**Background**

A university space laboratory needs a three-unit (3U) CubeSat, a small research satellite, shown partly opened on a turning display stand. Students train on it, visitors see inside it, and closed up it must be fit to launch. The laboratory adds its own software and experiments and lends the exhibit out.

**Goals**

- Carry two radiation detectors, 12 mm in diameter and 30 mm long, looking out of one long side.
- Give 6 W from a closed, sunlit long side. Store 60 Wh in two halves, either of which can run the craft.
- Talk at 435 MHz. The antennas open on command, even if one release element fails.
- Slow its own tumbling from 10 to below 1 deg/s within a day, without propellant.
- Show the inside through one whole long side, and also show the antenna end. Turn without end, once in 20 to 40 s.
- Be charged and switched off on the stand.

**Constraints**

- Launch box: 100.0 mm square, 340.5 mm long; rails 8.5 mm wide with R1 edges, hard-anodised; at most 6.5 mm beyond each side. Craft below 4 kg.
- Launch load 10 g in any direction. Skin from -40 to +80 °C in vacuum.
- No power before ejection: three independent inhibits, one of them worked by hand.
- Showcase 600 x 600 mm inside and 650 mm high. Whole exhibit below 7 kg.
- 50 N down on the turning table's rim, or 10 N sideways at the craft's top corner, must not tip it.
- Stand supply 12 V AC, 7 W.
- One a year. Parts and outside work: 30,000 euros for the craft, 600 for the stand.
- The maker is a small instrument workshop with machining, sheet, printing and electronics benches. Its suppliers cover castings, mouldings, extrusions, springs, plating and circuit boards.

## Design

**What the brief fixes**

The craft is estimated at 2.5 kg, so 10 g is 2.5 x 98 = 245 N. On the stand the hard cases are a hand on the table's rim and a knock at the craft's top. With one a year, no die or mould pays.

**Decisions**

1. **A frame that opens sideways.** Two milled side walls carry the four rails. Two end frames and a rib tie them together. A one-piece shell would save joints, but every deck and plug would have to go in blind from an end. Here the decks go on one wall, the harness is plugged in, and the second wall closes the box. Bent sheet gives no solid 8.5 mm rail. The walls are 6061-T6, 2 mm thick with 4 mm margins beside the rails, and have 6 mm braces at 52 degrees. The weakest rail section is at a switch notch, where at least 3 x 8.5 mm is left. A quarter of the launch load, 61 N, acts 2.75 mm off its middle: 61 x 2.75 / 12.75 mm³ = 13 MPa. With the direct load and the switch's screw hole it stays below 20 MPa.

2. **Decks across the craft.** Six boards lie crosswise. Five stand on four brackets each, and the payload board stands on the detector housing. Boards stacked on long rods would have to come apart from the top to reach one. Ledges in the walls set each deck's height, so the wall screws do not locate it. The two battery decks sit at 66 and 299 mm from the foot, which keeps the mass centre near mid-length.

3. **Power.** A solar board holds two cells in series, 4.7 V at 0.5 A. Three boards on a side give 3 x 2.35 = 7 W. Eight 18650 cells in two packs store 8 x 3.7 x 2.6 = 77 Wh. Each pack has its own protection, charger and path to the loads. The cells are welded to straps, which hold in vibration; the price is that a pack is changed whole.

4. **Dead until ejected.** A sprung plunger in each of two diagonal feet works a switch, and a pull pin works a third circuit. Any one cuts every load. A plunger has to come out 1.8 mm from flush before its contact closes, so rattling in the box does not start the craft.

5. **Antennas inside 6.5 mm.** A quarter wave at 435 MHz is 172 mm, longer than the craft is wide. A tape wrapped round the craft would have to turn a corner and cross cells. A 2 mm bronze tube on a hinge lies along the side instead, its tip 163 mm from the axis. The axis is 4 mm off the wall and the hub's radius is 2.4 mm, so it reaches 6.4 mm. The spring gives 3 N mm when open. The tube weighs 1.6 g with its middle 85 mm out, so it needs 1.3 N mm to stay up on the stand. A polyethylene loop ties it down over two 27 ohm resistors. Each gives 7.4² / 27 = 2 W and is meant to part the line alone. A motorised latch would need a gearbox for each antenna.

6. **Turning in orbit.** Wheels would still need magnetic coils to unload them, so three coils do the whole job. The flat Z coil has 550 turns of about 0.0051 m² at 3.3 V / 52 ohm: 0.18 A m². In a 30 µT field that is 5.4 µN m. The craft's inertia is 2.5 x (0.34² + 0.1²) / 12 = 0.026 kg m², so losing 9 deg/s takes 13 minutes at full torque. The two cored rods are estimated to match it.

7. **A leaning pose.** Upright, the craft would hardly show its antenna end. Lying down, it would hide one side for good. At 30 degrees the end tips towards the visitors once a turn. The foot stands 76 mm off the table's axis, which brings the craft's mid-length back to 9 mm from it. The feet sit in through-holes of the plate, so the plungers stay out and the pull pin is the off switch.

8. **Rollers carry the table.** If the table hung on the motor's 7 mm shaft, 50 N at 175 mm would bend it to 8,750 / 33.7 = 260 MPa. Eight 608 bearings on a 150 mm radius take the weight, and a 6803 bearing takes side loads. The turning load weighs 39 N and the tipping line is 137 mm from its centre, so the rim lifts only at 39 x 137 / 36 = 148 N. With a rolling coefficient of 0.02, turning needs 39 x 0.02 x 0.15 = 0.12 N m; the motor is rated at 0.4 N m. A slewing ring and a metal table would strain the 600 euros. Laser-cut acrylic, common bearings and a 4 W synchronous gear motor suit that aim.

9. **No wire across the turning joint.** The craft runs on its own battery and charges through a socket low on one side. That avoids a slip ring.

**Making, for one a year**

- Walls, end frames, rib, brackets and housings: 6061-T6, milled. Wall windows mostly have R4.5 corners, for a stout cutter. Walls and end frames get 25 µm of hard anodise, with threads and earthing faces masked.
- Collimators, beacon barrel, plungers, bushes and table hub: turned.
- Cell holders, coil former, rod rests, lamp and inlet brackets: sintered PA12, which needs no supports.
- Circuit boards: 1.6 mm FR4 from a board house.
- Cell tabs, bus strips and solder tags: laser-cut foil.
- Clear covers, clear strip and stand: laser-cut acrylic, with mortises milled where tongues must fit.
- Bought: solar cells, lithium cells, detectors, switches, plugs, bearings, motor, lamp and feet.

**Cables**

A ten-wire bus links the power, payload, attitude and computer boards. Leads run behind the panels and between decks and walls; the rib stands back to let them pass. One coax climbs to each hinge. Its core crosses on the hinge axis, so it keeps its length as the antenna swings.

**Assembly and service**

1. Populate and test the boards; build packs, coils, detector housing and beacon.
2. Screw the decks, housing and rib to the far wall; plug in the harness; add the second wall.
3. Load the plungers into the bottom frame and slide on both end frames.
4. Fit antennas, sensor strips, the clear strip, solar boards and covers, then the pull pin.
5. Fix the hub to the table. Screw the plate to the wedges, then the craft to the plate, where it covers all four of those screws, and last the wedges to the table.
6. Fit motor, centre bearing, supply inlet, feet, lamp and rollers to the base, in that order. Lower the table and turn it until its hub drops over the shaft's flat. It lifts off again without tools.

For launch, plain panels replace the detector side's clear covers, and full solar boards the cut-away one and the clear cover above it, on the same screws. The upper of these two boards goes on turned end for end, or its jumper wire would lie under the stowed antenna's hub. Its lead goes to the power board's third front input, which stays free on the stand. The plain panels need openings before the detectors, the sample frame and the beacon. They carry no cells, as the power board has no inputs for their bays. The compass strip, a board with the navigation strip's outline and holes, replaces the clear strip between them and plugs into the attitude board.

**Check against the brief**

- Launch box: body met, 100 x 100 x 340.5 mm, with hard-anodised rails 8.5 mm wide and R1 edges. The stowed hub reaches 6.4 mm beyond the side when centred, but the play in its bush and screws can exceed the 0.1 mm left. Pushing the hinge inward is no cure yet: the stowed hub already touches the solar board, 4 - 2.4 = 1.6 mm off the wall. Its inner side must be cut back; then each hinge is pushed inward as its screws are tightened, and gauged: to be tested.
- Craft mass: met by estimate, 2.5 kg. Exhibit: 6.1 kg, also an estimate.
- Launch load, and skin temperature in vacuum: to be tested.
- Detectors: met; two, side by side behind the clear side.
- Power: 7 W at the cells' rating from each of the two sides with three solar boards; what diodes, trackers and a hot skin leave of it is to be tested. The 6 W allows losses of 15%, and 80 °C alone takes about 12%, so a hot side probably misses: diodes, trackers or cells must be changed to suit. The opened side itself gives no power, and the side with the cut-away board at most 4.7 W on the stand. Two inputs would hold that side to 4.7 W even with a full board in place of the cut-away one, so the power board has a third: closed for launch, the side gives 3 x 2.35 = 7 W. A rod rest keeps its stowed antenna off the cells. Whether the detector side may fly without cells is a question for the laboratory. Storage: met, 77 Wh in two packs. Either alone gives 2 A x 7.4 V = 15 W through its fuse; the craft's load has yet to be summed against that.
- Radio link and antenna release with one heater: to be tested.
- Tumbling: to be tested.
- Three inhibits, one by hand: met; each has its own transistor, in series.
- View of the inside: met. A sensor strip would hide 22.5 mm of the clear side, so on the stand a clear acrylic strip takes its place on the same screws; until the sensors go on for launch, students do without that side's compass and sun sensor. View of the antenna end: met.
- Charging and switching off on the stand: met; the 12 V service socket charges with the pull pin in, which cuts every load. It needs a supply of its own, and the table stopped.
- Turn time: met, 24 s at 2.5 rpm.
- Showcase: met; the antennas sweep a 508 mm circle and reach 553 mm.
- Rim load: met, 148 N. Top corner: met; it stands 0.40 m above the centre bearing, so 10 N gives 4.0 N m against 5.3 N m.
- Supply: nothing spare by rating; motor 4 W, lamp 3 W. Their joint draw must be measured, and a smaller lamp fitted if it exceeds 7 W.
- Cost: not costed; parts and outside work must be priced before release. Sheet acrylic, standard bearings and no tooling serve it.
- Still open: there is no slip clutch, so a hand that holds the table loads the gearbox. One must be added between shaft and hub, to slip above the 0.12 N m of turning and below the rated 0.4 N m.

Closing the detector side for launch: missed so far. I have yet to draw the plain panels, and the model below lacks them. Their openings have to be worked out, as the rims of both collimators lie across the gap between the two lower panels. The laboratory's answer on the detector side holds up release, because the power board can't be ordered without it; the panels can follow. The model shows the craft as an exhibit, so the launch set's two solar boards and compass strip aren't placed in it.

design.py (build123d, millimetres) builds the pieces and their assembly, and ends with product, the parts list, where each made piece names the folder of its shop programs. Its other words: bodies: what moves as one, the first standing still; joins: how the copies of a body hold; joints: a tree, each at 0 in the pose drawn; stops: copies that meet at the end of a range; followers: pushed along until they touch; springs: their two ends; cables: drawn only; order: each copy with the way it comes from, and how far; show: about six seconds of the product at work; yearly: how many are made in a year; spec: the ratings, loads, sizes and flows of such a product; drives: what moves each axis. Part 1 of 3:

FILE: design.py
"""BSUSat-2, a three-unit CubeSat, partly opened, on its motorised display table."""
import math
from collections import defaultdict

from build123d import *


# ---------------------------------------------------------------- threads
PITCH = {1.6: 0.35, 2: 0.4, 2.5: 0.45, 3: 0.5, 4: 0.7, 5: 0.5, 8: 1.25, 16: 1}
CLEAR = {1.6: 1.8, 2: 2.2, 2.5: 2.7, 3: 3.2, 4: 4.3, 8: 8.4}
SINK_M3, SINK_M4, CONE_M3 = 6.5, 9.2, 6.3  # the cone of an ISO 7046 M3 head runs out at 6.3
SUNK_M3 = (SINK_M3 - CONE_M3) / 2
WASHER = {2.5: (2.7, 6, 0.5), 3: (3.2, 7, 0.5), 4: (4.3, 9, 0.8)}
PRINT_PLAY = 0.3

# ---------------------------------------------------------------- frame (heights from the foot end)
BODY, LENGTH, RAIL, RAIL_EDGE = 100, 340.5, 8.5, 1
HALF, MID = BODY / 2, LENGTH / 2
INSIDE, POST = HALF - RAIL, HALF - RAIL / 2
FOOT, RING, FOOT_BREAK = 14, 7.5, 0.5
RING_WINDOW, RING_WINDOW_R, RING_CORNER = (83, 82), 4.5, 1.6
RIDGE, RIDGE_Y, RIDGE_BREAK = (49.8, 6, 2), 45, 0.8
SKIN, MARGIN, MARGIN_FROM = 2, 4, 35  # thicker margins beside the rails
TONGUE, TONGUE_END = 39.8, 7
RELIEF, RELIEF_AT = 2.5, (40.3, 0.5)  # corner reliefs under the covers
LUG, LUG_DEPTH = 6, 15.5
LUGS = [(100, 115), (201, 215), (224, 239.5)]
BRACE, BRACE_ANGLE, WINDOW_R, WINDOW_EDGE = 6, 52, 4.5, 30.7
OUTER_CROSS, INNER_CROSS, GABLE, SPINE = 112.5, 10.5, 34, 13
ARCH, ARCH_R, ARCH_END = 24, 38, 50
ROW = 37.5
OUTER_ROW = [76.2 + 16.1 * k for k in range(5)]
INNER_ROW = [8.3, 25]
SINKS = sorted([MID + s * v for v in OUTER_ROW + INNER_ROW for s in (-1, 1)] + [128.5])
FRAME_SCREW, FRAME_SCREW_AT = 24, 3
RIB_SCREW, RIB_Z, RIB_HEIGHT = 32.5, 232.5, 7
RIB_BARS, RIB_WINDOWS, RIB_PAD, RIB_R = [(92, 68.6), (82.4, 86)], [(82, 58), (72, 76)], (27.5, 34.8), 2.2
SPARE_HOLE = 135.5
LEDGE, LEDGE_PLAY = (3, 3, 1.2), 0.05  # each deck stops against four of these inside the walls
STRIP_RELIEF, STRIP_RELIEF_R = (68, 19, 0.5), 4.5  # keeps the wall off the strip's copper
RELEASE_WINDOW, RELEASE_WINDOW_R = (9.6, 13), 2  # behind the strip, for the antenna's heaters, its switch and the needle that lays the tie line
ANODISE = 25  # microns, clear and hard, as the CubeSat standard asks of rails and feet; threads and the faces that earth the frame are masked

# ---------------------------------------------------------------- skin
PCB, COVER = 1.6, 1.5
PANEL, PANEL_HOLE, BAYS = (82, 99.5), 46.5, (57, 158, 282.5)
CELL, CELL_CROP, CELL_GAP, BUS_STRIP = (79.5, 38.5, 0.4), 13.3, 1, 0.6
CELL_BAR = (1, 0.2)  # the cover glass leaves the front contact bare along the cropped edge: its width and height
TAB, TAB_PITCH, TAB_LAP, TAB_FOIL, FOIL = (6.5, 3.4), 10.2, 0.9, 0.025, 0.2
TAB_FINGERS, TAB_SLIT, TAB_FOOT = 4, 0.6, 1.8
TABS = [TAB_PITCH * k for k in range(-2, 3)]
LOOP_FROM, LOOP_ANGLE, LOOP_PEAK, LOOP_R = 0.25, 60, 1.1, 0.25  # beyond the cell's edge each tab arches down to the board, and so takes up their movement with heat
LEAD, LEAD_DOT, LEAD_PATH, LEAD_BEND = 1, 4.8, [(19, 45), (29, 45), (33, 36)], 4
CUT = [(-26, PANEL[1] / 2), (-10, 35), (1, 14), (8.5, -1), (22, -15.5), (33, -26.5), (PANEL[0] / 2, -40)]
CUT_GAP, SHORT_STRIP_END = 0.07, CUT[3][0] - 1.5
STRIP, STRIP_Z, STRIP_HOLE = (82, 22.5), 219.5, 8
SUN, SUN_WIDTH, SUN_HEIGHT, SUN_SCREW, SUN_BREAK = 22, 15.5, 3.6, 9.2, 0.3
SUN_MOUTH, SUN_EYE, SUN_CONE, SUN_PINHOLE = 14, 3, 140, (1.3, 0.3)
# The pinhole stands 0.7 over a chip 2.6 square, so its spot lies on all four quadrants up to 43 degrees off the axis.
SUN_ROOM, QUADRANT_DIODE = (10, 1), (4.7, 4.7, 0.8)
PATCH, PATCH_AT = (18, 4), 21
PANEL_SCREWS = sorted(bay + s * PANEL_HOLE for bay in BAYS for s in (-1, 1))
WALL_TAPS = [(v, 2) for v in PANEL_SCREWS[1:-1] + [STRIP_Z + STRIP_HOLE]] + [(STRIP_Z - STRIP_HOLE, 2.5)]

# ---------------------------------------------------------------- antennas
# Stowed, hub and ears end 1 mm short of the rails' ends, and stay within the launch box's 6.5 mm beside the wall.
HINGE_AT, OPEN_ANGLE = (30, 337, 4), 28
STOW = 180 - OPEN_ANGLE
HUB_R, HUB_LENGTH, HUB_WIDTH, HUB_SLOT, HUB_FLOOR, HUB_BORE, HUB_BREAK = 2.4, 11.5, 7.3, 4.4, 4.8, 3.1, 0.3
HEEL_DROP = HINGE_AT[1] - (LENGTH - FOOT + RING + RIDGE[2])  # the stop that holds the open antenna
EAR_R, EARS, FORK_GAP, FORK_BACK, FORK_WEB, EAR_SINK = 2.3, (1.2, 3.2), 7.6, 11.1, 5.5, 2.8
BUSH, BUSH_BREAK = (3, FORK_GAP - 0.02), 0.15  # the hub runs on it with 0.1 of play
TAG, TAG_TAB, TAG_EYE, TAG_REACH = (4.2, 0.3), 2.2, 1.2, 2.8
EARTH_SCREW, FEED_LOOP = 34.4, 1
COAX_AT, COAX_NOTCH, COAX_BUSH = (EARTH_SCREW, RIDGE_Y - TAG_REACH), 2.2, (1.1, 2)  # the cable is laid in from the frame's window
ROD, ROD_WALL, ROD_FROM, ROD_TO, ROD_SEAT = 2, 0.2, 6, 163, 2.05
SLEEVE, SLEEVE_COLLAR, SLEEVE_SLOPE = (3, 14), (3.8, 3.5), 0.8
# The tie line is one short loop. A half-round needle takes it from outside down one hole, across both heaters and up the other; it is knotted on the rod
LINE_HOLE, LINE_SPREAD, LINE_V = 1.5, 3.4, 3.5
HEATER, HEATER_OHMS, HEATER_SPREAD = (1.6, 3.2, 0.6), 27, 1.2  # on the strip's back; either one alone parts the line
LINE_AT, HEATER_AT = ([(HINGE_AT[0] + s * spread, LINE_V) for s in (-1, 1)] for spread in (LINE_SPREAD, HEATER_SPREAD))
# The stowed rod presses a switch's button in by 1.5. Its 1.5 N keep 1 N in the line and throw the rod off; its contact tells that the rod has gone
STOW_SWITCH, STOW_SWITCH_AT, STOW_BUTTON, STOW_HOLE, STOW_PRESS, STOW_TRAVEL = (6, 4.5, 5.5), (HINGE_AT[0], -3), (2.2, 2), 2.5, 1.5, 2.2
RELEASE_WINDOW_AT = (HINGE_AT[0], STRIP_Z + 0.5)
REST, REST_LUG = (6, 5.6, 2.6), 1  # holds a stowed rod off the cells; the near rod has cells under it only for launch
WIRE, COIL_R, COIL_TURNS, COIL_PITCH, PRELOAD = 0.4, 2.1, 8, 0.45, 80  # hinge spring, 3 N mm open and 8.6 stowed
FIXED_LEG, KNEE_R, MOVING_LEG, LEG_HOLE = 3, 0.6, 6.5, (0.6, 2.5)
LEG_LEAN = 2
KNEE = math.degrees(math.acos(KNEE_R / (COIL_R + KNEE_R)))
WOUND = 360 * COIL_TURNS + (180 - LEG_LEAN) - (180 - OPEN_ANGLE - KNEE)
LEG_Z = WOUND / 360 * COIL_PITCH / 2

# ---------------------------------------------------------------- separation switches
STROKE, NOSE, NOSE_BORE, NOSE_SEAT = 2.5, 2.92, 3, 5  # the bore is anodised with the foot, which leaves 0.055 of play
PLUNGER_STOP = STROKE + 0.3  # past flush, so the foot carries the launch load
COLLAR, SPRING_BORE, GUIDE, TAIL, TAIL_BORE, TAIL_TOP = (4.4, 1.5), 4.6, 3.2, 2, 2.4, 18.2
RETURN_SPRING = {"wire": 0.35, "outer": 4.2, "active_coils": 6, "free_length": 10.5, "fitted_length": FOOT - NOSE_SEAT - COLLAR[1]}
SWITCH, SWITCH_AT, SWITCH_SCREW, SWITCH_TABS = (7, 5.5, 2.5), (44.9, 21.5), (43.5, 24.3), (0.5, 2.5)
# The tail stands 0.2 under the button, which opens at 0.5. A flush plunger presses it 2.3, so it comes out 1.8 before the contact closes; one at its stop presses 2.6
BUTTON, BUTTON_TRAVEL = (1.2, 3.1), 3
NOTCH, NOTCH_AT, NOTCH_FLOOR, NOTCH_R = (8.6, 12), (44.3, 24), 3, 1.6

# ---------------------------------------------------------------- pull pin and service socket, low on the far side
ACCESS_AT, ACCESS_THREAD, ACCESS_HOLE, SOCKET_BODY = (31.5, 18), 5, 5.6, (6.6, 11)
ACCESS_SPOTS = [(s * ACCESS_AT[0], ACCESS_AT[1]) for s in (-1, 1)]
PIN_SOCKET, SERVICE_SOCKET = (2.5, 11.5), (3.4, 6)
PULL_PIN, PULL_GROOVE, PULL_HEAD, PULL_EYE = (2.44, 11), (2, 7.5, 1), (5, 4.5), 2

# ---------------------------------------------------------------- decks
DECK_SCREWS = {"power": SINKS[0], "battery B": SINKS[2], "payload": MID - INNER_ROW[1], "attitude": MID + INNER_ROW[0], "computer": SINKS[-4], "battery A": SINKS[-2]}
BRACKET, BRACKET_FROM = (15.8, 6, 8), 25.5
PEG, PEG_HOLE, PEG_X = (1.94, 1.5, 0.3), 2, 38.5  # clocks each bracket on its deck
DECK_Z = {name: z + BRACKET[2] / 2 for name, z in DECK_SCREWS.items()}
DECK, DECK_FRONT, DECK_HOLE, DECK_R = (82.4, 91.4), 46, (29, 43), 1
DECK_HOLES = [(sx * DECK_HOLE[0], sy * DECK_HOLE[1]) for sx in (-1, 1) for sy in (-1, 1)]
DECK_PEGS = [(math.copysign(PEG_X, x), y) for x, y in DECK_HOLES]
LI_ION, LI_ION_PITCH, LI_ION_DROP = (18.4, 65), 19.5, 1
LI_ION_Y = [LI_ION_PITCH * (k - 1.5) for k in range(4)]
PACK_WINDOW, PACK_SCREW = (66.4, 79.8), 21
HOLDER_BORE, HOLDER_R, HOLDER_X, HOLDER_RAIL = 18.7, 10.4, (20, 32), (50.4, 6.7, 3.5)
STRAP, STRAP_NECK, STRAP_FOOT, STRAP_BEND, STRAP_DROP = (27, 5.5), 6, 4.5, 0.3, 4.5
PACK_HEATER, PACK_HEATER_OHMS, PACK_HEATER_DROP = (30, 0.2), 50, 5  # a foil under the four cells
THERMISTOR, THERMISTOR_TURN = (8, 4, 0.5), 50  # on a middle cell, on the side away from the foil
FILM_R = HOLDER_BORE / 2  # foil and thermistor lie on 0.15 of adhesive
PACK_LEADS = {"thermistor": [(35.8, -1.1), (35.8, 1.1)], "heater": [(38.2, -1.1), (38.2, 1.1)]}
PACK_LEAD_DIP = 1.5  # the foil's leads pass under the holder's rings
AIR_COIL, AIR_COIL_R, AIR_COIL_BUILD = (76, 12.3), 10, 4
FORMER, FORMER_WALL, FORMER_CHEEK, FORMER_SCREW = 78, 2, 1.2, 15
WINDING_CHEEK = (5.3, 10, 1)
CORE, WINDING, TORQUER_AT, TORQUER_DROP, SADDLE = (5, 52), (9, 42.5), (5, 26), 8, (3, 9)  # X and Y torquers
COIL_LEADS = {"X": [(-9, -26), (-5, -26)], "Y": [(26, 5), (26, 9)], "Z": [(36, 0), (36, 4)]}
LEAD_HOLE = 1.5

# ---------------------------------------------------------------- payload
HOUSING_Z, HOUSING_X, HOUSING_Y, HOUSING_HEIGHT, HOUSING_R = 103, (-41.3, 46.8), 33.5, 40, 5.5
CAVITY_X, CAVITY_Y, CAVITY_FLOOR, ACCESS = (-38.5, 41.3), 31.3, 2.5, 5
POST_HEIGHT = DECK_Z["payload"] - HOUSING_Z
PORT, PORT_Y, PORT_Z, PORT_DEPTH = 16, 23, 115, 11.5
BEZEL, BEZEL_RECESS, APERTURE = (22, 2.8), (14, 1.8), 9
PORT_THREAD, PORT_RELIEF, DETECTOR, DETECTOR_SEAT = 10, (14.4, 2), (12, 30), 1
SAMPLE_FRAME, SAMPLE_Z = (82, 25, 3), 144
SAMPLE_PITCH, SAMPLE_WEB, SAMPLE_JOG, SAMPLE_WINDOW, SAMPLE_END, SAMPLE_R = 19.2, 3.4, 3.6, 17.4, 37.2, 0.8
SAMPLE_HOLES = ([(SAMPLE_PITCH * k - 29.8, 10.5) for k in range(4)] + [(SAMPLE_PITCH * k - 27, -10.5) for k in range(4)]
                + [(SAMPLE_PITCH * k, 0) for k in (-1, 0, 1)] + [(-39, 0), (39, 0)])
SAMPLE_SCREWS = SAMPLE_HOLES[5:7]
DOSIMETERS = [(43, SAMPLE_PITCH * (k - 1.5)) for k in range(4)]  # under the payload board, above the housing's rim
BARREL, BARREL_X, BARREL_Z = (41, 7.3), 41.5, 266.5
BARREL_FLOOR, BARREL_ROOM, BARREL_SEAT, BARREL_WAY = 1.5, 35, 5.1, (10, 11.5)
BEACON, BEACON_PLAY, EYE, EYE_AT = 37, 0.3, (6, 1.4), (8.5, 9)
BEACON_FOOT, BEACON_SCREW, BEACON_FOOT_SCREW = (6.5, 20, 6), 7, 3
BEACON_SCREW_UP = DECK_Z["computer"] + PCB + BEACON_FOOT[2] / 2 - BARREL_Z
BEACON_FOOT_X = BARREL_X - BEACON_FOOT[0] / 2

# ---------------------------------------------------------------- plugs and cable lanes
PLUG = {"Panel plug": (4, 2.9, 6.3), "Detector plug": (6, 2.9, 6.3), "Strip plug": (8, 2.9, 6.3),
        "Bus plug": (15.75, 4.25, 7.3), "Battery plug": (9.9, 4.5, 8), "Coax plug": (3, 3, 2.4)}
LANES, LANE_INSET, END_LANE = (22, 14, 6), 37, 3.5
BUS_X, BUS_Y, PACK_PLUG = -35, (29, 11), (40.5, 32)
STRIP_PLUG, STRIP_INSET = (-14, 4.5), 24
SWITCH_PLUG, COAX_PLUG, PORT_PLUG_Y, BEACON_PLUG = (28, -30), (22, -36), 20, 24
COAX_SWING = 2  # radio B's coax goes round the end of the bus plug
# Each board's plugs: name: (kind, x, y, turn, 1 on top or -1 underneath)
PLUGS = {
    "solar": {"out": ("Panel plug", -LANES[0], 0, 0, -1)},
    "strip": {"link": ("Strip plug", *STRIP_PLUG, 0, -1)},
    "beacon": {"link": ("Strip plug", 0, BARREL_WAY[1], 0, -1)},
    "battery": {"out": ("Battery plug", *PACK_PLUG, 90, -1)},
    "power": {**{f"front {k}": ("Panel plug", -LANES[k], -LANE_INSET, 0, 1) for k in range(3)},  # the third is for the launch board
              **{f"back {k}": ("Panel plug", -LANES[k], LANE_INSET, 180, 1) for k in range(3)},
              **{f"left {k}": ("Panel plug", -LANE_INSET, -LANES[k], 270, 1) for k in range(3)},
              "end": ("Panel plug", -LANE_INSET, END_LANE, 270, 1), "bus": ("Bus plug", BUS_X, BUS_Y[0], 90, 1),
              "battery A": ("Battery plug", BUS_X, -PACK_PLUG[1], 90, 1), "battery B": ("Battery plug", *PACK_PLUG, 90, 1),
              "switch A": ("Panel plug", *SWITCH_PLUG, 0, -1), "switch B": ("Panel plug", -SWITCH_PLUG[0], -SWITCH_PLUG[1], 180, -1),
              "pull pin": ("Panel plug", ACCESS_AT[0], PORT_PLUG_Y, 0, -1), "service": ("Strip plug", -ACCESS_AT[0], PORT_PLUG_Y, 0, -1)},
    "payload": {"down": ("Bus plug", BUS_X, BUS_Y[0], 90, 1), "up": ("Bus plug", BUS_X, BUS_Y[1], 90, 1),
                "A": ("Detector plug", 0, -PORT_Y, 0, -1), "B": ("Detector plug", 0, PORT_Y, 0, -1)},
    "attitude": {"down": ("Bus plug", BUS_X, BUS_Y[1], 90, 1), "up": ("Bus plug", BUS_X, BUS_Y[0], 90, 1),
                 **{f"strip {k}": ("Strip plug", *tuple(Vector(STRIP_PLUG[0], -STRIP_INSET).rotate(Axis.Z, 90 * k))[:2], 90 * k, 1) for k in range(4)}},
    "computer": {"down": ("Bus plug", BUS_X, BUS_Y[0], 90, 1), "beacon": ("Strip plug", BEACON_PLUG, 0, 90, 1),
                 "radio A": ("Coax plug", *COAX_PLUG, 0, 1), "radio B": ("Coax plug", -COAX_PLUG[0], -COAX_PLUG[1], 180, 1)},
}

# ---------------------------------------------------------------- stand
ACRYLIC, BASE_Z, BASE_FLATS, BASE_EAR, FOOT_CIRCLE = 10, 23, 354, 13, 184
CORNERS = [22.5 + 45 * k for k in range(8)]
KNOB, KNOB_RECESS, STUD_TOP = (25, 11), (14, 3), 41
BEARING, AXLE, THIN_NUT, ROLLER_CIRCLE, AXLE_RISE = (8, 22, 7), 35, 4, 150, 3
ROLLER_WINDOWS = [(9, 24), (17, 15.6), (36, 5.3)]
DISC, TABLE_TURN = 350, 19.5
DISC_Z = BASE_Z + ACRYLIC + AXLE_RISE + BEARING[1] / 2
PLATE, LEAN, PLATE_TOE, FOOT_HOLE, FOOT_HOLE_R = 160, 30, (8.5, 0.3), 9.1, 0.8
CRAFT_SCREWS = [(44.5, 12), (12, 44.5)]  # from under the plate into the bottom frame
WEDGE, WEDGE_Y, WEDGE_X = 5, 35, (20, 147)
WEDGE_SCREWS, WEDGE_TABS, PLATE_SCREWS, PLATE_TAB = (66.5, 116), (86, 133), (-19, 48), 15
TENON, T_SLOT, T_NUT, T_NUT_AT = (10, 9.5), (4.4, 11.5), (7.4, 3.6), 5.5
MORTISE = (TENON[0] + 3.2, WEDGE + 0.4, 1.6)  # round ends for the cutter
MOTOR, MOTOR_OFFSET, MOTOR_EARS, MOTOR_BOSS, SHAFT, SHAFT_FLAT = (50, 20), 13.5, 28.5, (12, 2), (7, 19), 3
CENTRE_BEARING, CENTRE_RINGS, CENTRE_SEAT, CENTRE_RELIEF = (17, 26, 5), (19.9, 20.5), 26.05, (24, 1)  # a 6803 in the base takes the table's side loads
HUB_BODY = (CENTRE_BEARING[0] - 0.04, DISC_Z - BASE_Z - ACRYLIC + CENTRE_BEARING[2])
HUB_FLANGE, HUB_SPIGOT, HUB_STUD = (36, 4), (5, 9.7), 5
HUB_MOUTH, HUB_DEPTH, HUB_PLAY, FLAT_LENGTH, FLAT_TURN = (8, 6.5), 16, 0.1, 9, -22.5  # a D-shaped socket that drops over the shaft and leaves the table's weight to the rollers
PIN, PIN_GRIP, PIN_BORE = (3, 10), 0.04, 2.2  # a coiled spring pin presses outward in its hole; free, it is up to 3.35 thick
DOWEL_HOLE, DOWEL_AT = 3.4, 13
LAMP, LAMP_AT, LAMP_TILT = (225, 12, 6.5), (-190, 58.5), 55
LAMP_POST_X, LAMP_POST, LAMP_LUG, LAMP_CLIP, LAMP_HOLE = 77.5, (5, 11), (9, 5), (15, 1), (3, 45)
INLET, INLET_Y, INLET_FLANGE, INLET_SCREW = (56, 2, 20), 150, (36, 3), (23, -19)
ROCKER_AT, ROCKER_HOLE, JACK_AT, INLET_DROP = -12, (19.2, 12.9), 14, 11.3
GRIP_RIB, GRIP_HOLE, GRIP_X, GRIP_SPREAD = (42, 3, 16), 2, (ROCKER_AT - 3.5, JACK_AT + 2), 1.6  # each lead is knotted behind its hole

UP, DOWN = (Align.CENTER, Align.CENTER, Align.MIN), (Align.CENTER, Align.CENTER, Align.MAX)


# ================================================================ shared features
def both(x, y):
    """The four places mirrored about both axes."""
    return [(sx * x, sy * y) for sx in (-1, 1) for sy in (-1, 1)]


def polar(r, angle):
    return r * math.cos(math.radians(angle)), r * math.sin(math.radians(angle))


def entering(point, outward):
    """The place of a hole's mouth on a face with this outward normal."""
    return Plane(point, z_dir=outward).location


def turned(*outline):
    """A solid of revolution about z from (radius, height) points."""
    with BuildPart() as solid:
        with BuildSketch(Plane.XZ):
            Polygon(*outline, align=None)
        revolve(axis=Axis.Z)
    return solid.part


def drilled(d, depth):
    """A blind hole with its drill point, down from z = 0."""
    return turned((0, 0), (0, -depth - 0.18 * d), (d / 2, -depth), (d / 2, 0))


def tapped(d, depth):
    """A blind thread, with its tap drill running three pitches further."""
    core, end = (d - PITCH[d]) / 2, depth + 3 * PITCH[d]
    return turned((0, 0), (0, -end - 0.36 * core), (core, -end), (core, -depth), (d / 2, -depth), (d / 2, 0))


def through(d, depth, sink=0):
    """A plain or countersunk hole, down from z = 0."""
    mouth = [(d / 2, (d - sink) / 2), (sink / 2, 0)] if sink else [(d / 2, 0)]
    return turned((0, 0), (0, -depth), (d / 2, -depth), *mouth)


# ================================================================ frame
def release_window():
    """It runs into the foot of the arch, so that no thin web stands between the two."""
    (u, v), sill = RELEASE_WINDOW_AT, MID + ARCH_END
    with BuildSketch() as window:
        with Locations((u, v)):
            RectangleRounded(*RELEASE_WINDOW, RELEASE_WINDOW_R)
        with Locations((u, sill)):
            Rectangle(u - ARCH + WINDOW_R, v + RELEASE_WINDOW[1] / 2 - sill, align=(Align.MAX, Align.MIN))
    return window.sketch


def wall_windows():
    """The openings between the X braces."""
    slope = math.tan(math.radians(BRACE_ANGLE))
    rise, side = BRACE / 2 / math.cos(math.radians(BRACE_ANGLE)), BRACE / 2 / math.sin(math.radians(BRACE_ANGLE))
    reach, gable = (WINDOW_EDGE - side) * slope, (GABLE - rise) / slope
    spine, shoulder = INNER_CROSS + (SPINE / 2 - side) * slope, OUTER_CROSS - rise - ARCH * slope
    with BuildSketch() as upper:
        for cross in (INNER_CROSS, OUTER_CROSS):
            Polygon((0, cross + rise), (gable, cross + GABLE), (-gable, cross + GABLE), align=None)
        Polygon((side, OUTER_CROSS), (WINDOW_EDGE, OUTER_CROSS - reach), (WINDOW_EDGE, OUTER_CROSS + reach), align=None)
        Polygon((0, OUTER_CROSS - rise), (-ARCH, shoulder), (-ARCH, ARCH_END), (ARCH, ARCH_END), (ARCH, shoulder), align=None)
        Polygon((SPINE / 2, spine), (SPINE / 2, -spine), (WINDOW_EDGE, -INNER_CROSS - reach), (WINDOW_EDGE, INNER_CROSS + reach), align=None)
        mirror(about=Plane.YZ)
        corners = list(upper.vertices())
        fillet([v for v in corners if abs(v.Y - shoulder) < 0.01], ARCH_R)
        sharp = [Vector(v) for v in corners if abs(v.Y - shoulder) > 0.01]
        fillet([v for v in upper.vertices() if any((Vector(v) - p).length < 0.01 for p in sharp)], WINDOW_R)
        mirror(about=Plane.XZ)
    return Pos(0, MID) * upper.sketch + release_window()


WALL_SINKS = ([(s * ROW, v) for s in (-1, 1) for v in SINKS] + [(s * RIB_SCREW, RIB_Z) for s in (-1, 1)]
              + [(u, MID + v) for u, v in both(FRAME_SCREW, MID - FOOT + FRAME_SCREW_AT)])
WALL_CLEARANCES = [(s * ROW, v) for s in (-1, 1) for v in (PANEL_SCREWS[0], PANEL_SCREWS[-1])]
WALL_RELIEFS = [(u, MID + v) for u, v in both(RELIEF_AT[0], MID - FOOT + RELIEF_AT[1])]

# A ledge lies under each bracket; the payload's housing has its ledges over its board.
LEDGES = [(s * (MARGIN_FROM + LEDGE[0] / 2), z + PCB + LEDGE_PLAY + LEDGE[1] / 2 if name == "payload" else z - BRACKET[2] - LEDGE_PLAY - LEDGE[1] / 2)
          for name, z in DECK_Z.items() for s in (-1, 1)]


def make_side_wall():
    """A braced wall with two rails. x across, y along the craft, the outer face at z = 0."""
    rail_length = LENGTH - 2 * FOOT
    with BuildPart() as wall:
        with Locations((0, MID)):
            Box(2 * TONGUE, LENGTH - 2 * TONGUE_END, SKIN, align=DOWN)
            with GridLocations(HALF + MARGIN_FROM, 0, 2, 1):
                Box(HALF - MARGIN_FROM, rail_length, MARGIN, align=DOWN)
            with GridLocations(2 * POST, 0, 2, 1):
                Box(RAIL, rail_length, RAIL, align=DOWN)
        for low, high in LUGS:
            with Locations([(s * (HALF - LUG / 2), (low + high) / 2) for s in (-1, 1)]):
                Box(LUG, high - low, LUG_DEPTH, align=DOWN)
        with Locations(LEDGES):
            Box(*LEDGE[:2], MARGIN + LEDGE[2], align=DOWN)
        fillet([e for e in wall.edges().filter_by(Axis.Y).group_by(Axis.Z)[-1] if abs(e.center().X) > HALF - 0.1], RAIL_EDGE)
        extrude(wall_windows(), amount=MARGIN, both=True, mode=Mode.SUBTRACT)
        with BuildSketch(Plane.XY.offset(-NOTCH_FLOOR)):
            with Locations(NOTCH_AT):
                RectangleRounded(*NOTCH, NOTCH_R)
        extrude(amount=-RAIL, mode=Mode.SUBTRACT)
        with BuildSketch():
            with Locations((0, STRIP_Z)):
                RectangleRounded(*STRIP_RELIEF[:2], STRIP_RELIEF_R)
        extrude(amount=-STRIP_RELIEF[2], mode=Mode.SUBTRACT)
        with Locations(ACCESS_SPOTS):
            add(through(ACCESS_THREAD, SKIN), mode=Mode.SUBTRACT)
        with Locations(WALL_SINKS):
            add(through(CLEAR[3], MARGIN, SINK_M3), mode=Mode.SUBTRACT)
        with Locations(WALL_CLEARANCES):
            add(through(CLEAR[2], SKIN), mode=Mode.SUBTRACT)
        with Locations(WALL_RELIEFS):
            add(through(RELIEF, MARGIN), mode=Mode.SUBTRACT)
        for v, d in WALL_TAPS + [(SPARE_HOLE, 2)]:
            with Locations((-ROW, v), (ROW, v)):
                add(through(d, MARGIN), mode=Mode.SUBTRACT)
        for v, d in WALL_TAPS:
            with Locations([entering((s * HALF, v, ROW - HALF), (s, 0, 0)) for s in (-1, 1)]):
                add(through(d, LUG), mode=Mode.SUBTRACT)
        with Locations(SWITCH_SCREW):
            add(through(1.6, NOTCH_FLOOR), mode=Mode.SUBTRACT)
        with Locations(entering((POST, FOOT, -RAIL / 2), (0, -1, 0))):
            add(through(TAIL_BORE, RAIL), mode=Mode.SUBTRACT)
    return wall.part


def frame_side_holes(panel_screw):
    """An end frame's side threads: (mouth, outward, size, length); panel_screw is the covers' screw height."""
    y_bar, x_bar = HALF - SKIN - RING_WINDOW[1] / 2, HALF - RING_WINDOW[0] / 2
    return ([((x, y, FRAME_SCREW_AT), (0, math.copysign(1, y), 0), 3, y_bar) for x, y in both(FRAME_SCREW, HALF - SKIN)]
            + [((x, y, panel_screw), (0, math.copysign(1, y), 0), 2, y_bar + 0.5) for x, y in both(ROW, HALF - SKIN)]
            + [((x, y, panel_screw), (math.copysign(1, x), 0, 0), 2, x_bar + 2) for x, y in both(HALF, ROW)])


TOP_SIDE_HOLES = frame_side_holes(PANEL_SCREWS[-1] - (LENGTH - FOOT))
BOTTOM_SIDE_HOLES = frame_side_holes(FOOT - PANEL_SCREWS[0])
TOP_TAPS = both(PANEL_HOLE, ROW) + both(HINGE_AT[0], RIDGE_Y) + [(s * EARTH_SCREW, -s * RIDGE_Y) for s in (-1, 1)]
TOP_COAX = [(s * COAX_AT[0], -s * COAX_AT[1]) for s in (-1, 1)]
PLUNGER_BORES = [(POST, POST), (-POST, -POST)]
BOTTOM_TAPS = [(x, -y) for x, y in CRAFT_SCREWS]


def end_frame(side_holes):
    """A ring with four rail feet. The face that meets the rails is z = 0."""
    with BuildPart() as frame:
        with BuildSketch() as ring:
            Rectangle(BODY, BODY)
            fillet(ring.vertices(), RAIL_EDGE)
            with GridLocations(0, 2 * (HALF - SKIN + RAIL), 1, 2):
                RectangleRounded(2 * INSIDE, 2 * RAIL, RING_CORNER, mode=Mode.SUBTRACT)
            RectangleRounded(*RING_WINDOW, RING_WINDOW_R, mode=Mode.SUBTRACT)
        extrude(amount=RING)
        with BuildSketch():
            with Locations(both(POST, POST)):
                Rectangle(RAIL, RAIL)
            RectangleRounded(BODY, BODY, RAIL_EDGE, mode=Mode.INTERSECT)
        extrude(amount=FOOT)
        chamfer(frame.edges().group_by(Axis.Z)[-1], FOOT_BREAK)
        for mouth, outward, d, length in side_holes:
            with Locations(entering(mouth, outward)):
                add(through(d, length), mode=Mode.SUBTRACT)
    return frame.part


def make_top_frame():
    with BuildPart() as frame:
        add(end_frame(TOP_SIDE_HOLES))
        with BuildPart(Plane.XY.offset(RING)) as ridges:
            with GridLocations(0, 2 * RIDGE_Y, 1, 2):
                Box(*RIDGE, align=UP)
            chamfer(ridges.edges().group_by(Axis.Z)[-1], RIDGE_BREAK)
        with Locations([(x, y, RING) for x, y in TOP_TAPS]):
            add(through(2, RING), mode=Mode.SUBTRACT)
        with BuildSketch():
            for x, y in TOP_COAX:
                SlotCenterPoint((x, y - math.copysign(COAX_NOTCH, y)), (x, y), COAX_NOTCH)
        extrude(amount=RING, mode=Mode.SUBTRACT)
    return frame.part


def make_bottom_frame():
    with BuildPart() as frame:
        add(end_frame(BOTTOM_SIDE_HOLES))
        with Locations(PLUNGER_BORES):
            Cylinder(SPRING_BORE / 2, FOOT - NOSE_SEAT, align=UP, mode=Mode.SUBTRACT)
            Cylinder(NOSE_BORE / 2, FOOT, align=UP, mode=Mode.SUBTRACT)
        with Locations([(x, y, RING) for x, y in BOTTOM_TAPS]):
            add(through(3, RING), mode=Mode.SUBTRACT)
    return frame.part


RIB_THREAD = HALF - SKIN - RIB_WINDOWS[1][1] / 2 + 0.5


def make_rib():
    """The ring that ties the walls together; its bars stand back to let the cables pass."""
    with BuildPart() as rib:
        with BuildSketch() as plan:
            for size in RIB_BARS:
                Rectangle(*size)
            with GridLocations(sum(RIB_PAD), 0, 2, 1):
                Rectangle(RIB_PAD[1] - RIB_PAD[0], 2 * (HALF - SKIN))
            fillet([v for v in plan.vertices() if abs(v.X) < RIB_BARS[0][0] / 2 - 1 and abs(v.Y) < RIB_BARS[1][1] / 2 + 1
                    and not (abs(v.X) > RIB_PAD[1] + 1 and abs(v.Y) > RIB_BARS[0][1] / 2 + 1)], RIB_R)
            with BuildSketch(mode=Mode.SUBTRACT) as window:
                for size in RIB_WINDOWS:
                    Rectangle(*size)
                fillet(window.vertices(), RIB_R)
        extrude(amount=RIB_HEIGHT / 2, both=True)
        with Locations([entering((x, y, 0), (0, y, 0)) for x, y in both(RIB_SCREW, HALF - SKIN)]):
            add(through(3, RIB_THREAD), mode=Mode.SUBTRACT)
    return rib.part


def make_board_bracket():
    """Carries one corner of a deck. Its peg and screw fix it square to the deck; then it stops on the wall's ledge and is screwed there."""
    with BuildPart() as bracket:
        Box(*BRACKET, align=(Align.MIN, Align.CENTER, Align.CENTER))
        with Locations((PEG_X - BRACKET_FROM, 0, BRACKET[2] / 2)):
            Cylinder(PEG[0] / 2, PEG[1], align=UP)
        chamfer(bracket.edges().group_by(Axis.Z)[-1], PEG[2])
        with Locations((DECK_HOLE[0] - BRACKET_FROM, 0, BRACKET[2] / 2)):
            add(through(2, BRACKET[2]), mode=Mode.SUBTRACT)
        with Locations(entering((ROW - BRACKET_FROM, BRACKET[1] / 2, 0), (0, 1, 0))):
            add(through(3, BRACKET[1]), mode=Mode.SUBTRACT)
    return bracket.part


# ================================================================ boards and skin
def board(outline, holes, thickness=PCB):
    """A flat piece from its outline and its (x, y, diameter) holes."""
    with BuildPart() as plate:
        with BuildSketch():
            add(outline)
            for x, y, d in holes:
                with Locations((x, y)):
                    Circle(d / 2, mode=Mode.SUBTRACT)
        extrude(amount=thickness)
    return plate.part


PANEL_HOLES = [(x, y, CLEAR[2]) for x, y in both(ROW, PANEL_HOLE)]
STRIP_HOLES = ([(s * ROW, STRIP_HOLE, CLEAR[2]) for s in (-1, 1)] + [(s * ROW, -STRIP_HOLE, CLEAR[2.5]) for s in (-1, 1)]
               + [(0, s * SUN_SCREW, CLEAR[1.6]) for s in (-1, 1)])


def panel_outline():
    with BuildSketch() as outline:
        RectangleRounded(*PANEL, 0.5)
    return outline.sketch


def cut_corner():
    """What the S-shaped display cut takes from a solar board."""
    with BuildSketch() as corner:
        with BuildLine():
            for k in range(0, len(CUT) - 1, 2):
                ThreePointArc(*CUT[k:k + 3])
            Polyline(CUT[-1], (PANEL[0] / 2, PANEL[1] / 2), CUT[0])
        make_face()
    return corner.sketch


def make_solar_board():
    return board(panel_outline(), PANEL_HOLES)


def make_port_board():
    """The lowest board of the far side, which stands head down: pull pin and service plug pass through its corners."""
    return board(panel_outline(), PANEL_HOLES + [(u, BAYS[0] - v, ACCESS_HOLE) for u, v in ACCESS_SPOTS])


def make_cutaway_board():
    return board(panel_outline() - cut_corner(), PANEL_HOLES[:3])


def make_clear_cover():
    return board(panel_outline(), PANEL_HOLES, COVER)


def make_cutaway_cover():
    """Bonded to the cut board along the whole curve, so that the two are one panel on four screws."""
    return board((Pos(CUT_GAP, CUT_GAP) * cut_corner()) & panel_outline(), PANEL_HOLES[3:], COVER)


def cell_outline():
    with BuildSketch() as cell:
        with Locations((0, CELL_GAP / 2)):
            Rectangle(*CELL[:2], align=(Align.CENTER, Align.MIN))
        chamfer(cell.vertices().group_by(Axis.Y)[-1], CELL_CROP)
    return cell.sketch


TAB_ROOT = CELL_GAP / 2 + CELL[1]


def make_solar_cell():
    """The bar along the cropped edge is its minus, the whole rear face its plus."""
    with BuildPart() as cell:
        extrude(cell_outline(), amount=CELL[2])
        with Locations((0, TAB_ROOT, CELL_BAR[1])):
            Box(CELL[0], 2 * CELL_BAR[0], CELL[2], align=UP, mode=Mode.SUBTRACT)
    return cell.part


def make_cut_cell(turn):
    with BuildPart() as cell:
        with Locations(Rot(0, 0, turn)):
            add(make_solar_cell())
        extrude(cut_corner(), amount=2 * CELL[2], both=True, mode=Mode.SUBTRACT)
    return cell.part


def tab_plan(start, end):
    """A foot that ends at y = end, and four fingers that reach from it to y = start."""
    finger = (TAB[0] + TAB_SLIT) / TAB_FINGERS
    with BuildSketch() as plan:
        with Locations((0, end)):
            Rectangle(TAB[0], TAB_FOOT, align=(Align.CENTER, Align.MAX))
            with GridLocations(finger, 0, TAB_FINGERS, 1):
                Rectangle(finger - TAB_SLIT, end - start, align=(Align.CENTER, Align.MAX))
    return plan.sketch


LOOP_RUNS = [height / math.tan(math.radians(LOOP_ANGLE)) for height in (LOOP_PEAK - CELL_BAR[1], LOOP_PEAK)]
TAB_UNDERSIDE = [(-TAB_LAP, CELL_BAR[1]), (LOOP_FROM, CELL_BAR[1]), (LOOP_FROM + LOOP_RUNS[0], LOOP_PEAK), (LOOP_FROM + sum(LOOP_RUNS), 0), (TAB[1], 0)]


def make_single_tab():
    """The cell's edge is y = 0. Each finger is soldered by itself on the cell's front contact, and the foot to the board."""
    angle, under = math.radians(LOOP_ANGLE), TAB_UNDERSIDE
    shift = TAB_FOIL * math.tan(angle / 2)
    steps = [(0, TAB_FOIL), (-shift, TAB_FOIL), (0, TAB_FOIL / math.cos(angle)), (shift, TAB_FOIL), (0, TAB_FOIL)]
    over = [(y + dy, z + dz) for (y, z), (dy, dz) in zip(under, steps)]
    with BuildPart() as tab:
        with BuildSketch(Plane.YZ) as side:
            Polygon(*under, *over[::-1], align=None)
            for corners, radius in (((under[1], over[2], under[3]), LOOP_R + TAB_FOIL), ((over[1], under[2], over[3]), LOOP_R)):
                fillet([v for v in side.vertices() if any(math.dist((v.X, v.Y), at) < 0.001 for at in corners)], radius)
        extrude(amount=TAB[0], both=True)
        extrude(tab_plan(-TAB_LAP, TAB[1]), amount=2 * LOOP_PEAK, both=True, mode=Mode.INTERSECT)
    return tab.part


def bus_strip(end):
    """Takes the upper cell's plus to the board's edge, on its way to the lower cell's tabs. It touches neither cell's edge."""
    with BuildPart() as strip:
        with Locations((-CELL[0] / 2, 0)):
            Box(CELL[0] / 2 + end, BUS_STRIP, FOIL, align=(Align.MIN, Align.CENTER, Align.MIN))
    return strip.part


def make_bus_strip():
    return bus_strip(CELL[0] / 2)


def make_short_bus_strip():
    return bus_strip(SHORT_STRIP_END)


def make_panel_lead():
    """A white jumper wire whose end is staked with a dot of silicone."""
    with BuildPart() as lead:
        with BuildLine() as path:
            FilletPolyline(*LEAD_PATH, radius=LEAD_BEND)
        with BuildSketch(Plane((*LEAD_PATH[0], 0), z_dir=(1, 0, 0))):
            Circle(LEAD / 2 - 0.05)
        sweep(path=path.wire())
        with Locations(LEAD_PATH[-1]):
            Cylinder(LEAD_DOT / 2, LEAD)
    return lead.part


def strip_outline():
    with BuildSketch() as outline:
        RectangleRounded(*STRIP, 0.5)
    return outline.sketch


def make_release_strip():
    return board(strip_outline(), STRIP_HOLES + [(u, v, LINE_HOLE) for u, v in LINE_AT] + [(*STOW_SWITCH_AT, STOW_HOLE)])


def make_chip(size):
    with BuildPart() as chip:
        Box(*size, align=UP)
    return chip.part


def make_clear_strip():
    """Leaves the view free on the stand. For launch the compass strip, with the navigation strip's outline and holes, takes its place."""
    return board(strip_outline(), STRIP_HOLES[:4], COVER)


def make_navigation_strip():
    return board(strip_outline(), STRIP_HOLES)


EYE_FLOOR = SUN_ROOM[1] + SUN_PINHOLE[1]


def make_sun_sensor_housing():
    cone = (SUN_MOUTH - SUN_EYE) / 2 / math.tan(math.radians(SUN_CONE / 2))
    with BuildPart() as housing:
        with BuildSketch():
            Circle(SUN / 2)
            Rectangle(SUN_WIDTH, SUN + 1, mode=Mode.INTERSECT)
        extrude(amount=SUN_HEIGHT)
        chamfer(housing.edges().group_by(Axis.Z)[-1], SUN_BREAK)
        add(turned((0, 0), (SUN_ROOM[0] / 2, 0), (SUN_ROOM[0] / 2, SUN_ROOM[1]), (SUN_PINHOLE[0] / 2, SUN_ROOM[1]), (SUN_PINHOLE[0] / 2, EYE_FLOOR), (SUN_EYE / 2, EYE_FLOOR),
                   (SUN_EYE / 2, SUN_HEIGHT - cone), (SUN_MOUTH / 2, SUN_HEIGHT), (0, SUN_HEIGHT)), mode=Mode.SUBTRACT)
        with Locations((0, SUN_SCREW, SUN_HEIGHT), (0, -SUN_SCREW, SUN_HEIGHT)):
            add(through(1.6, SUN_HEIGHT), mode=Mode.SUBTRACT)
    return housing.part


def make_patch_antenna():
    with BuildPart() as patch:
        with BuildSketch():
            RectangleRounded(PATCH[0], PATCH[0], 2)
        extrude(amount=PATCH[1] - 0.1)
        Box(PATCH[0] - 3.5, PATCH[0] - 3.5, PATCH[1], align=UP)
        with Locations((0, -1.5, PATCH[1])):
            Cone(2, 1, 0.6, align=UP)
    return patch.part


def deck_outline(front_gap=0):
    """A deck reaches forward between the rails; front_gap leaves the middle of that edge free."""
    with BuildSketch() as deck:
        Rectangle(*DECK)
        Rectangle(DECK_FRONT, DECK[0], align=(Align.MIN, Align.CENTER))
        if front_gap:
            with Locations((DECK[0] / 2, 0)):
                Rectangle(DECK_FRONT, front_gap, align=(Align.MIN, Align.CENTER), mode=Mode.SUBTRACT)
        fillet(deck.vertices(), DECK_R)
    return deck.sketch


def deck_holes(*more):
    return [(x, y, CLEAR[2]) for x, y in [*DECK_HOLES, *more]] + [(x, y, PEG_HOLE) for x, y in DECK_PEGS]


def make_power_board():
    return board(deck_outline(), deck_holes())


def make_payload_board():
    return board(deck_outline(), [(x, y, CLEAR[2]) for x, y in DECK_HOLES])


def make_attitude_board():
    return board(deck_outline(), deck_holes(*both(FORMER_SCREW, FORMER_SCREW)))


def make_computer_board():
    return board(deck_outline(BARREL[0] + 2), deck_holes((BEACON_FOOT_X, BEACON_FOOT_SCREW), (BEACON_FOOT_X, -BEACON_FOOT_SCREW)))


def make_battery_board():
    with BuildSketch() as outline:
        add(deck_outline())
        RectangleRounded(*PACK_WINDOW, DECK_R, mode=Mode.SUBTRACT)
    return board(outline.sketch, deck_holes(*both(PACK_SCREW, DECK_HOLE[1])))


def make_beacon_board():
    with BuildSketch() as outline:
        Circle(BEACON / 2)
    return board(outline.sketch, [])


def make_plug(length, width, height):
    with BuildPart() as plug:
        Box(length, width, 0.67 * height, align=UP)
        Box(length - 1, width - 0.8, height, align=UP)
        with Locations((0, width / 2 - 0.4)):
            Box(1, 0.8, height, align=UP)
    return plug.part


# ================================================================ antennas (z is the hinge axis)
FORK_SIDES = (FORK_GAP / 2 + EARS[0], -FORK_GAP / 2 - EARS[1])
FORK_SCREWS = [(RIDGE_Y - HALF - HINGE_AT[2], HINGE_AT[0] - u) for u in (HINGE_AT[0], EARTH_SCREW)]


def make_antenna_fork():
    """x points out of the craft's side, y along the craft. The hinge screw passes the thin ear and clamps the bush against the thick, tapped one."""
    underside = -HEEL_DROP - RIDGE[2]
    with BuildPart() as fork:
        with BuildSketch(Plane.XY.offset(FORK_SIDES[1])):
            Polygon((-FORK_BACK, underside), (-HUB_R, underside), polar(EAR_R, -75), polar(EAR_R, 125), (-FORK_WEB, -HEEL_DROP), (-FORK_BACK, -HEEL_DROP), align=None)
            Circle(EAR_R)
        extrude(amount=FORK_SIDES[0] - FORK_SIDES[1])
        with BuildSketch():
            Polygon((-HUB_R, -HEEL_DROP), (-HUB_R, underside), (2 * EAR_R, underside), (2 * EAR_R, 2 * EAR_R), (-FORK_BACK, 2 * EAR_R), (-FORK_BACK, -HEEL_DROP), align=None)
        extrude(amount=FORK_GAP / 2, both=True, mode=Mode.SUBTRACT)
        with Locations((0, 0, FORK_SIDES[0])):
            add(through(CLEAR[2], EARS[0], EAR_SINK), mode=Mode.SUBTRACT)
        with Locations((0, 0, -FORK_GAP / 2)):
            add(through(2, EARS[1]), mode=Mode.SUBTRACT)
        with Locations([entering((x, -HEEL_DROP, z), (0, 1, 0)) for x, z in FORK_SCREWS]):
            add(through(CLEAR[2], RIDGE[2]), mode=Mode.SUBTRACT)
    return fork.part

def make_antenna_hub():
    """The rod runs along x. One side runs on behind the bush as a heel, which lands on the fork when the antenna is open."""
    lean = math.radians(90 - OPEN_ANGLE)
    heel = (-(HEEL_DROP + HUB_R * math.cos(lean)) / math.sin(lean), HUB_R)
    with BuildPart() as hub:
        with BuildSketch():
            Polygon((0, -HUB_R), (HUB_LENGTH, -HUB_R), (HUB_LENGTH, HUB_R), heel, polar(HEEL_DROP, OPEN_ANGLE + 180), align=None)
            Circle(HUB_R)
            Circle(HUB_BORE / 2, mode=Mode.SUBTRACT)
        extrude(amount=HUB_WIDTH / 2, both=True)
        chamfer(hub.edges().group_by(Axis.Z)[0] + hub.edges().group_by(Axis.Z)[-1], HUB_BREAK)
        with Locations((HUB_FLOOR, 0)):
            Box(HUB_LENGTH, HUB_LENGTH, HUB_SLOT, align=(Align.MAX, Align.CENTER, Align.CENTER), mode=Mode.SUBTRACT)
        with Locations(entering((HUB_LENGTH, 0, 0), (1, 0, 0))):
            add(drilled(ROD_SEAT, HUB_LENGTH - ROD_FROM), mode=Mode.SUBTRACT)
        with Locations(entering((HUB_FLOOR, 0, LEG_Z), (-1, 0, 0))):
            add(drilled(*LEG_HOLE), mode=Mode.SUBTRACT)
    return hub.part


BUSH_OUTLINE = [(BUSH[0] / 2 - BUSH_BREAK, BUSH[1]), (BUSH[0] / 2, BUSH[1] - 2 * BUSH_BREAK), (BUSH[0] / 2, 0)]


def make_hinge_bush():
    """Pushed through hub and spring first, so that the three go into the fork as one."""
    return turned((CLEAR[2] / 2, BUSH[1]), (CLEAR[2] / 2, 0), *BUSH_OUTLINE[::-1])


def make_solder_tag():
    """One ends the coax's braid under an earth screw of its own; one is soldered round the rod and ends the core."""
    with BuildSketch() as outline:
        Circle(TAG[0] / 2)
        SlotCenterPoint((TAG_REACH / 2, 0), (TAG_REACH, 0), TAG_TAB)
    return board(outline.sketch, [(0, 0, CLEAR[2]), (TAG_REACH, 0, TAG_EYE)], TAG[1])


def make_rod_rest():
    """A vee under the stowed rod. Its origin is on the strip's screw that holds it."""
    u, vee = HINGE_AT[0] - ROW, HINGE_AT[2] - PCB - ROD / math.sqrt(2)
    with BuildPart() as rest:
        with BuildSketch():
            SlotCenterPoint((u / 2 + 1, 0), (0, 0), REST[1])
            Circle((CLEAR[2.5] + 0.2) / 2, mode=Mode.SUBTRACT)
        extrude(amount=REST_LUG)
        with Locations((u, 0)):
            Box(*REST, align=UP)
        with BuildSketch(Plane.XZ):
            Polygon((u, vee), (u + REST[2], vee + REST[2]), (u - REST[2], vee + REST[2]), align=None)
        extrude(amount=REST[1], both=True, mode=Mode.SUBTRACT)
    return rest.part


def make_stow_switch_case():
    """Soldered on the strip's back, which is z = 0."""
    with BuildPart() as case:
        Box(*STOW_SWITCH, align=DOWN)
        add(through(STOW_BUTTON[0] + 0.06, STOW_BUTTON[1] + STOW_TRAVEL), mode=Mode.SUBTRACT)
    return case.part


def make_stow_switch_button():
    r, top = STOW_BUTTON[0] / 2, HINGE_AT[2] - ROD / 2 + STOW_PRESS
    return turned((0, -STOW_BUTTON[1]), (r, -STOW_BUTTON[1]), (r, top - 0.2), (r - 0.2, top), (0, top))


def make_antenna_rod():
    """A quarter-wave whip for 435 MHz."""
    with BuildPart() as rod:
        with BuildSketch():
            Circle(ROD / 2)
            Circle(ROD / 2 - ROD_WALL, mode=Mode.SUBTRACT)
        extrude(amount=ROD_TO - ROD_FROM)
    return rod.part


def make_antenna_sleeve():
    return turned((ROD_SEAT / 2, 0), (SLEEVE_COLLAR[0] / 2, 0), (SLEEVE_COLLAR[0] / 2, SLEEVE_COLLAR[1]), (SLEEVE[0] / 2, SLEEVE_COLLAR[1] + SLEEVE_SLOPE),
                  (SLEEVE[0] / 2, SLEEVE[1]), (ROD_SEAT / 2, SLEEVE[1]))


LEG_HEADING = Vector(*polar(1, 90 - LEG_LEAN))
LEG_ROOT = Vector(*polar(COIL_R, 180 - LEG_LEAN), -LEG_Z)
FIXED_TIP = LEG_ROOT - LEG_HEADING * FIXED_LEG
MOVING_TIP = Vector(*polar(MOVING_LEG, 90 - OPEN_ANGLE), LEG_Z)


def make_hinge_spring():
    """One leg bears on the fork, the other lies in the hub; the bush is its mandrel."""
    with BuildPart() as spring:
        Cylinder(COIL_R + WIRE / 2, 2 * LEG_Z + WIRE + 0.02)
        Cylinder(COIL_R - WIRE / 2, 2 * LEG_Z + WIRE + 0.02, mode=Mode.SUBTRACT)
        with Locations(entering(FIXED_TIP, LEG_HEADING)):
            Cylinder(WIRE / 2, FIXED_LEG - 0.3, align=UP)
        with Locations(entering(MOVING_TIP, -Vector(MOVING_TIP.X, MOVING_TIP.Y))):
            Cylinder(WIRE / 2, MOVING_LEG - COIL_R, align=UP)
    return spring.part


# ================================================================ separation switches
PLUNGER_OUTLINE = [(NOSE / 2 - 0.4, -STROKE), (NOSE / 2, 0.4 - STROKE), (NOSE / 2, NOSE_SEAT), (COLLAR[0] / 2, NOSE_SEAT), (COLLAR[0] / 2, NOSE_SEAT + COLLAR[1]),
                   (GUIDE / 2, NOSE_SEAT + COLLAR[1]), (GUIDE / 2, FOOT - PLUNGER_STOP), (TAIL / 2, FOOT - PLUNGER_STOP), (TAIL / 2, TAIL_TOP - 0.3), (TAIL / 2 - 0.3, TAIL_TOP)]


def make_plunger():
    return turned((0, -STROKE), *PLUNGER_OUTLINE, (0, TAIL_TOP))


def make_plunger_spring():
    outer, inner = RETURN_SPRING["outer"] / 2, RETURN_SPRING["outer"] / 2 - RETURN_SPRING["wire"]
    return turned((inner, 0), (outer, 0), (outer, RETURN_SPRING["fitted_length"]), (inner, RETURN_SPRING["fitted_length"]))


def make_switch_case():
    with BuildPart() as case:
        Box(*SWITCH, align=(Align.CENTER, Align.MIN, Align.CENTER))
        with Locations((SWITCH_SCREW[0] - SWITCH_AT[0], SWITCH_SCREW[1] - SWITCH_AT[1])):
            Hole(CLEAR[1.6] / 2)
        with Locations(entering((POST - SWITCH_AT[0], 0, 0), (0, -1, 0))):
            add(through(BUTTON[0] + 0.06, 1.2 + BUTTON_TRAVEL), mode=Mode.SUBTRACT)
        for x in SWITCH_TABS:
            with Locations((x, SWITCH[1])):
                Box(0.9, 2, 0.3, align=(Align.CENTER, Align.MIN, Align.CENTER))
    return case.part


def make_switch_button():
    return turned((0, -BUTTON[1]), (BUTTON[0] / 2, -BUTTON[1]), (BUTTON[0] / 2, 1.2), (0, 1.2))


# ================================================================ pull pin and service socket (z = 0 is the wall's outer face)
def make_port_socket(bore, depth):
    """Screwed into the wall from inside; its nose ends flush with the solar board."""
    body, nose, back = SOCKET_BODY[0] / 2, ACCESS_THREAD / 2, -SKIN - SOCKET_BODY[1]
    return turned((0, back), (body, back), (body, -SKIN), (nose, -SKIN), (nose, PCB), (bore / 2 + 0.3, PCB), (bore / 2, PCB - 0.3), (bore / 2, PCB - depth), (0, PCB - depth))


PULL_SHANK = [(PULL_PIN[0] / 2 - 0.6, -PULL_PIN[1]), (PULL_PIN[0] / 2, 1 - PULL_PIN[1]), (PULL_PIN[0] / 2, 0), (PULL_HEAD[0] / 2, 0), (PULL_HEAD[0] / 2, PULL_HEAD[1])]


def make_pull_pin():
    """Holds the socket's contact open; the socket's spring catches in its groove. The eye takes the streamer's cord."""
    with BuildPart() as pin:
        add(turned((0, -PULL_PIN[1]), *PULL_SHANK, (0, PULL_HEAD[1])))
        with Locations((0, 0, -PULL_GROOVE[1] - PULL_GROOVE[2])):
            add(make_ring(PULL_GROOVE[0], PULL_HEAD[0], PULL_GROOVE[2]), mode=Mode.SUBTRACT)
        with Locations(entering((PULL_HEAD[0] / 2, 0, PULL_HEAD[1] / 2), (1, 0, 0))):
            add(through(PULL_EYE, PULL_HEAD[0]), mode=Mode.SUBTRACT)
    return pin.part


# ================================================================ battery and coils (z = 0 is the deck's underside)
def make_cell_holder():
    with BuildPart() as holder:
        for x in (HOLDER_X[0], -HOLDER_X[1]):
            with BuildSketch(Plane.YZ.offset(x)):
                with Locations([(y, -LI_ION_DROP) for y in LI_ION_Y]):
                    Circle(HOLDER_R)
                    Circle(HOLDER_BORE / 2, mode=Mode.SUBTRACT)
            extrude(amount=HOLDER_X[1] - HOLDER_X[0])
        with GridLocations(0, DECK[1] - HOLDER_RAIL[1] - 0.4, 1, 2):
            Box(*HOLDER_RAIL, align=DOWN)
        with Locations(both(PACK_SCREW, DECK_HOLE[1])):
            add(through(CLEAR[2] + 0.2, HOLDER_RAIL[2]), mode=Mode.SUBTRACT)
    return holder.part


def make_cell_strap():
    """Spot-welded across the ends of two cells; its foot is soldered to the deck."""
    with BuildPart() as strap:
        with BuildSketch(Plane.XZ) as neck:
            Polygon((0, -STRAP_DROP), (FOIL, -STRAP_DROP), (FOIL, PCB), (STRAP_FOOT, PCB), (STRAP_FOOT, PCB + FOIL), (0, PCB + FOIL), align=None)
            fillet([v for v in neck.vertices() if abs(v.X - FOIL) + abs(v.Y - PCB) < 0.01], STRAP_BEND)
            fillet([v for v in neck.vertices() if abs(v.X) + abs(v.Y - PCB - FOIL) < 0.01], STRAP_BEND + FOIL)
        extrude(amount=STRAP_NECK / 2, both=True)
        with Locations((0, 0, -STRAP_DROP)):
            Box(FOIL, *STRAP, align=(Align.MIN, Align.CENTER, Align.MIN))
    return strap.part


def make_pack_heater():
    """Stuck round the cells' undersides; it bridges the valleys between them."""
    bridge = -LI_ION_DROP - PACK_HEATER_DROP
    with BuildPart() as foil:
        with BuildSketch(Plane.YZ):
            for extra, mode in ((PACK_HEATER[1], Mode.ADD), (0, Mode.SUBTRACT)):
                with Locations([(y, -LI_ION_DROP) for y in LI_ION_Y]):
                    Circle(FILM_R + extra, mode=mode)
                with Locations((0, bridge - extra)):
                    Rectangle(2 * LI_ION_Y[-1], LI_ION[0], align=(Align.CENTER, Align.MIN), mode=mode)
            with Locations((0, bridge + 1)):
                Rectangle(DECK[1], LI_ION[0], align=(Align.CENTER, Align.MAX), mode=Mode.INTERSECT)
        extrude(amount=PACK_HEATER[0] / 2, both=True)
    return foil.part


def make_thermistor():
    """A film thermistor, bent to the cell whose axis is x."""
    with BuildPart() as film:
        with BuildSketch(Plane.YZ):
            Circle(FILM_R + THERMISTOR[2])
            Circle(FILM_R, mode=Mode.SUBTRACT)
            Rectangle(THERMISTOR[1], LI_ION[0], align=(Align.CENTER, Align.MIN), mode=Mode.INTERSECT)
        extrude(amount=THERMISTOR[0] / 2, both=True)
    return film.part


TORQUERS = [Plane((-TORQUER_AT[0], -TORQUER_AT[1], -TORQUER_DROP), x_dir=(0, 0, 1), z_dir=(1, 0, 0)).location,
            Plane((TORQUER_AT[1], TORQUER_AT[0], -TORQUER_DROP), x_dir=(0, 0, 1), z_dir=(0, 1, 0)).location]
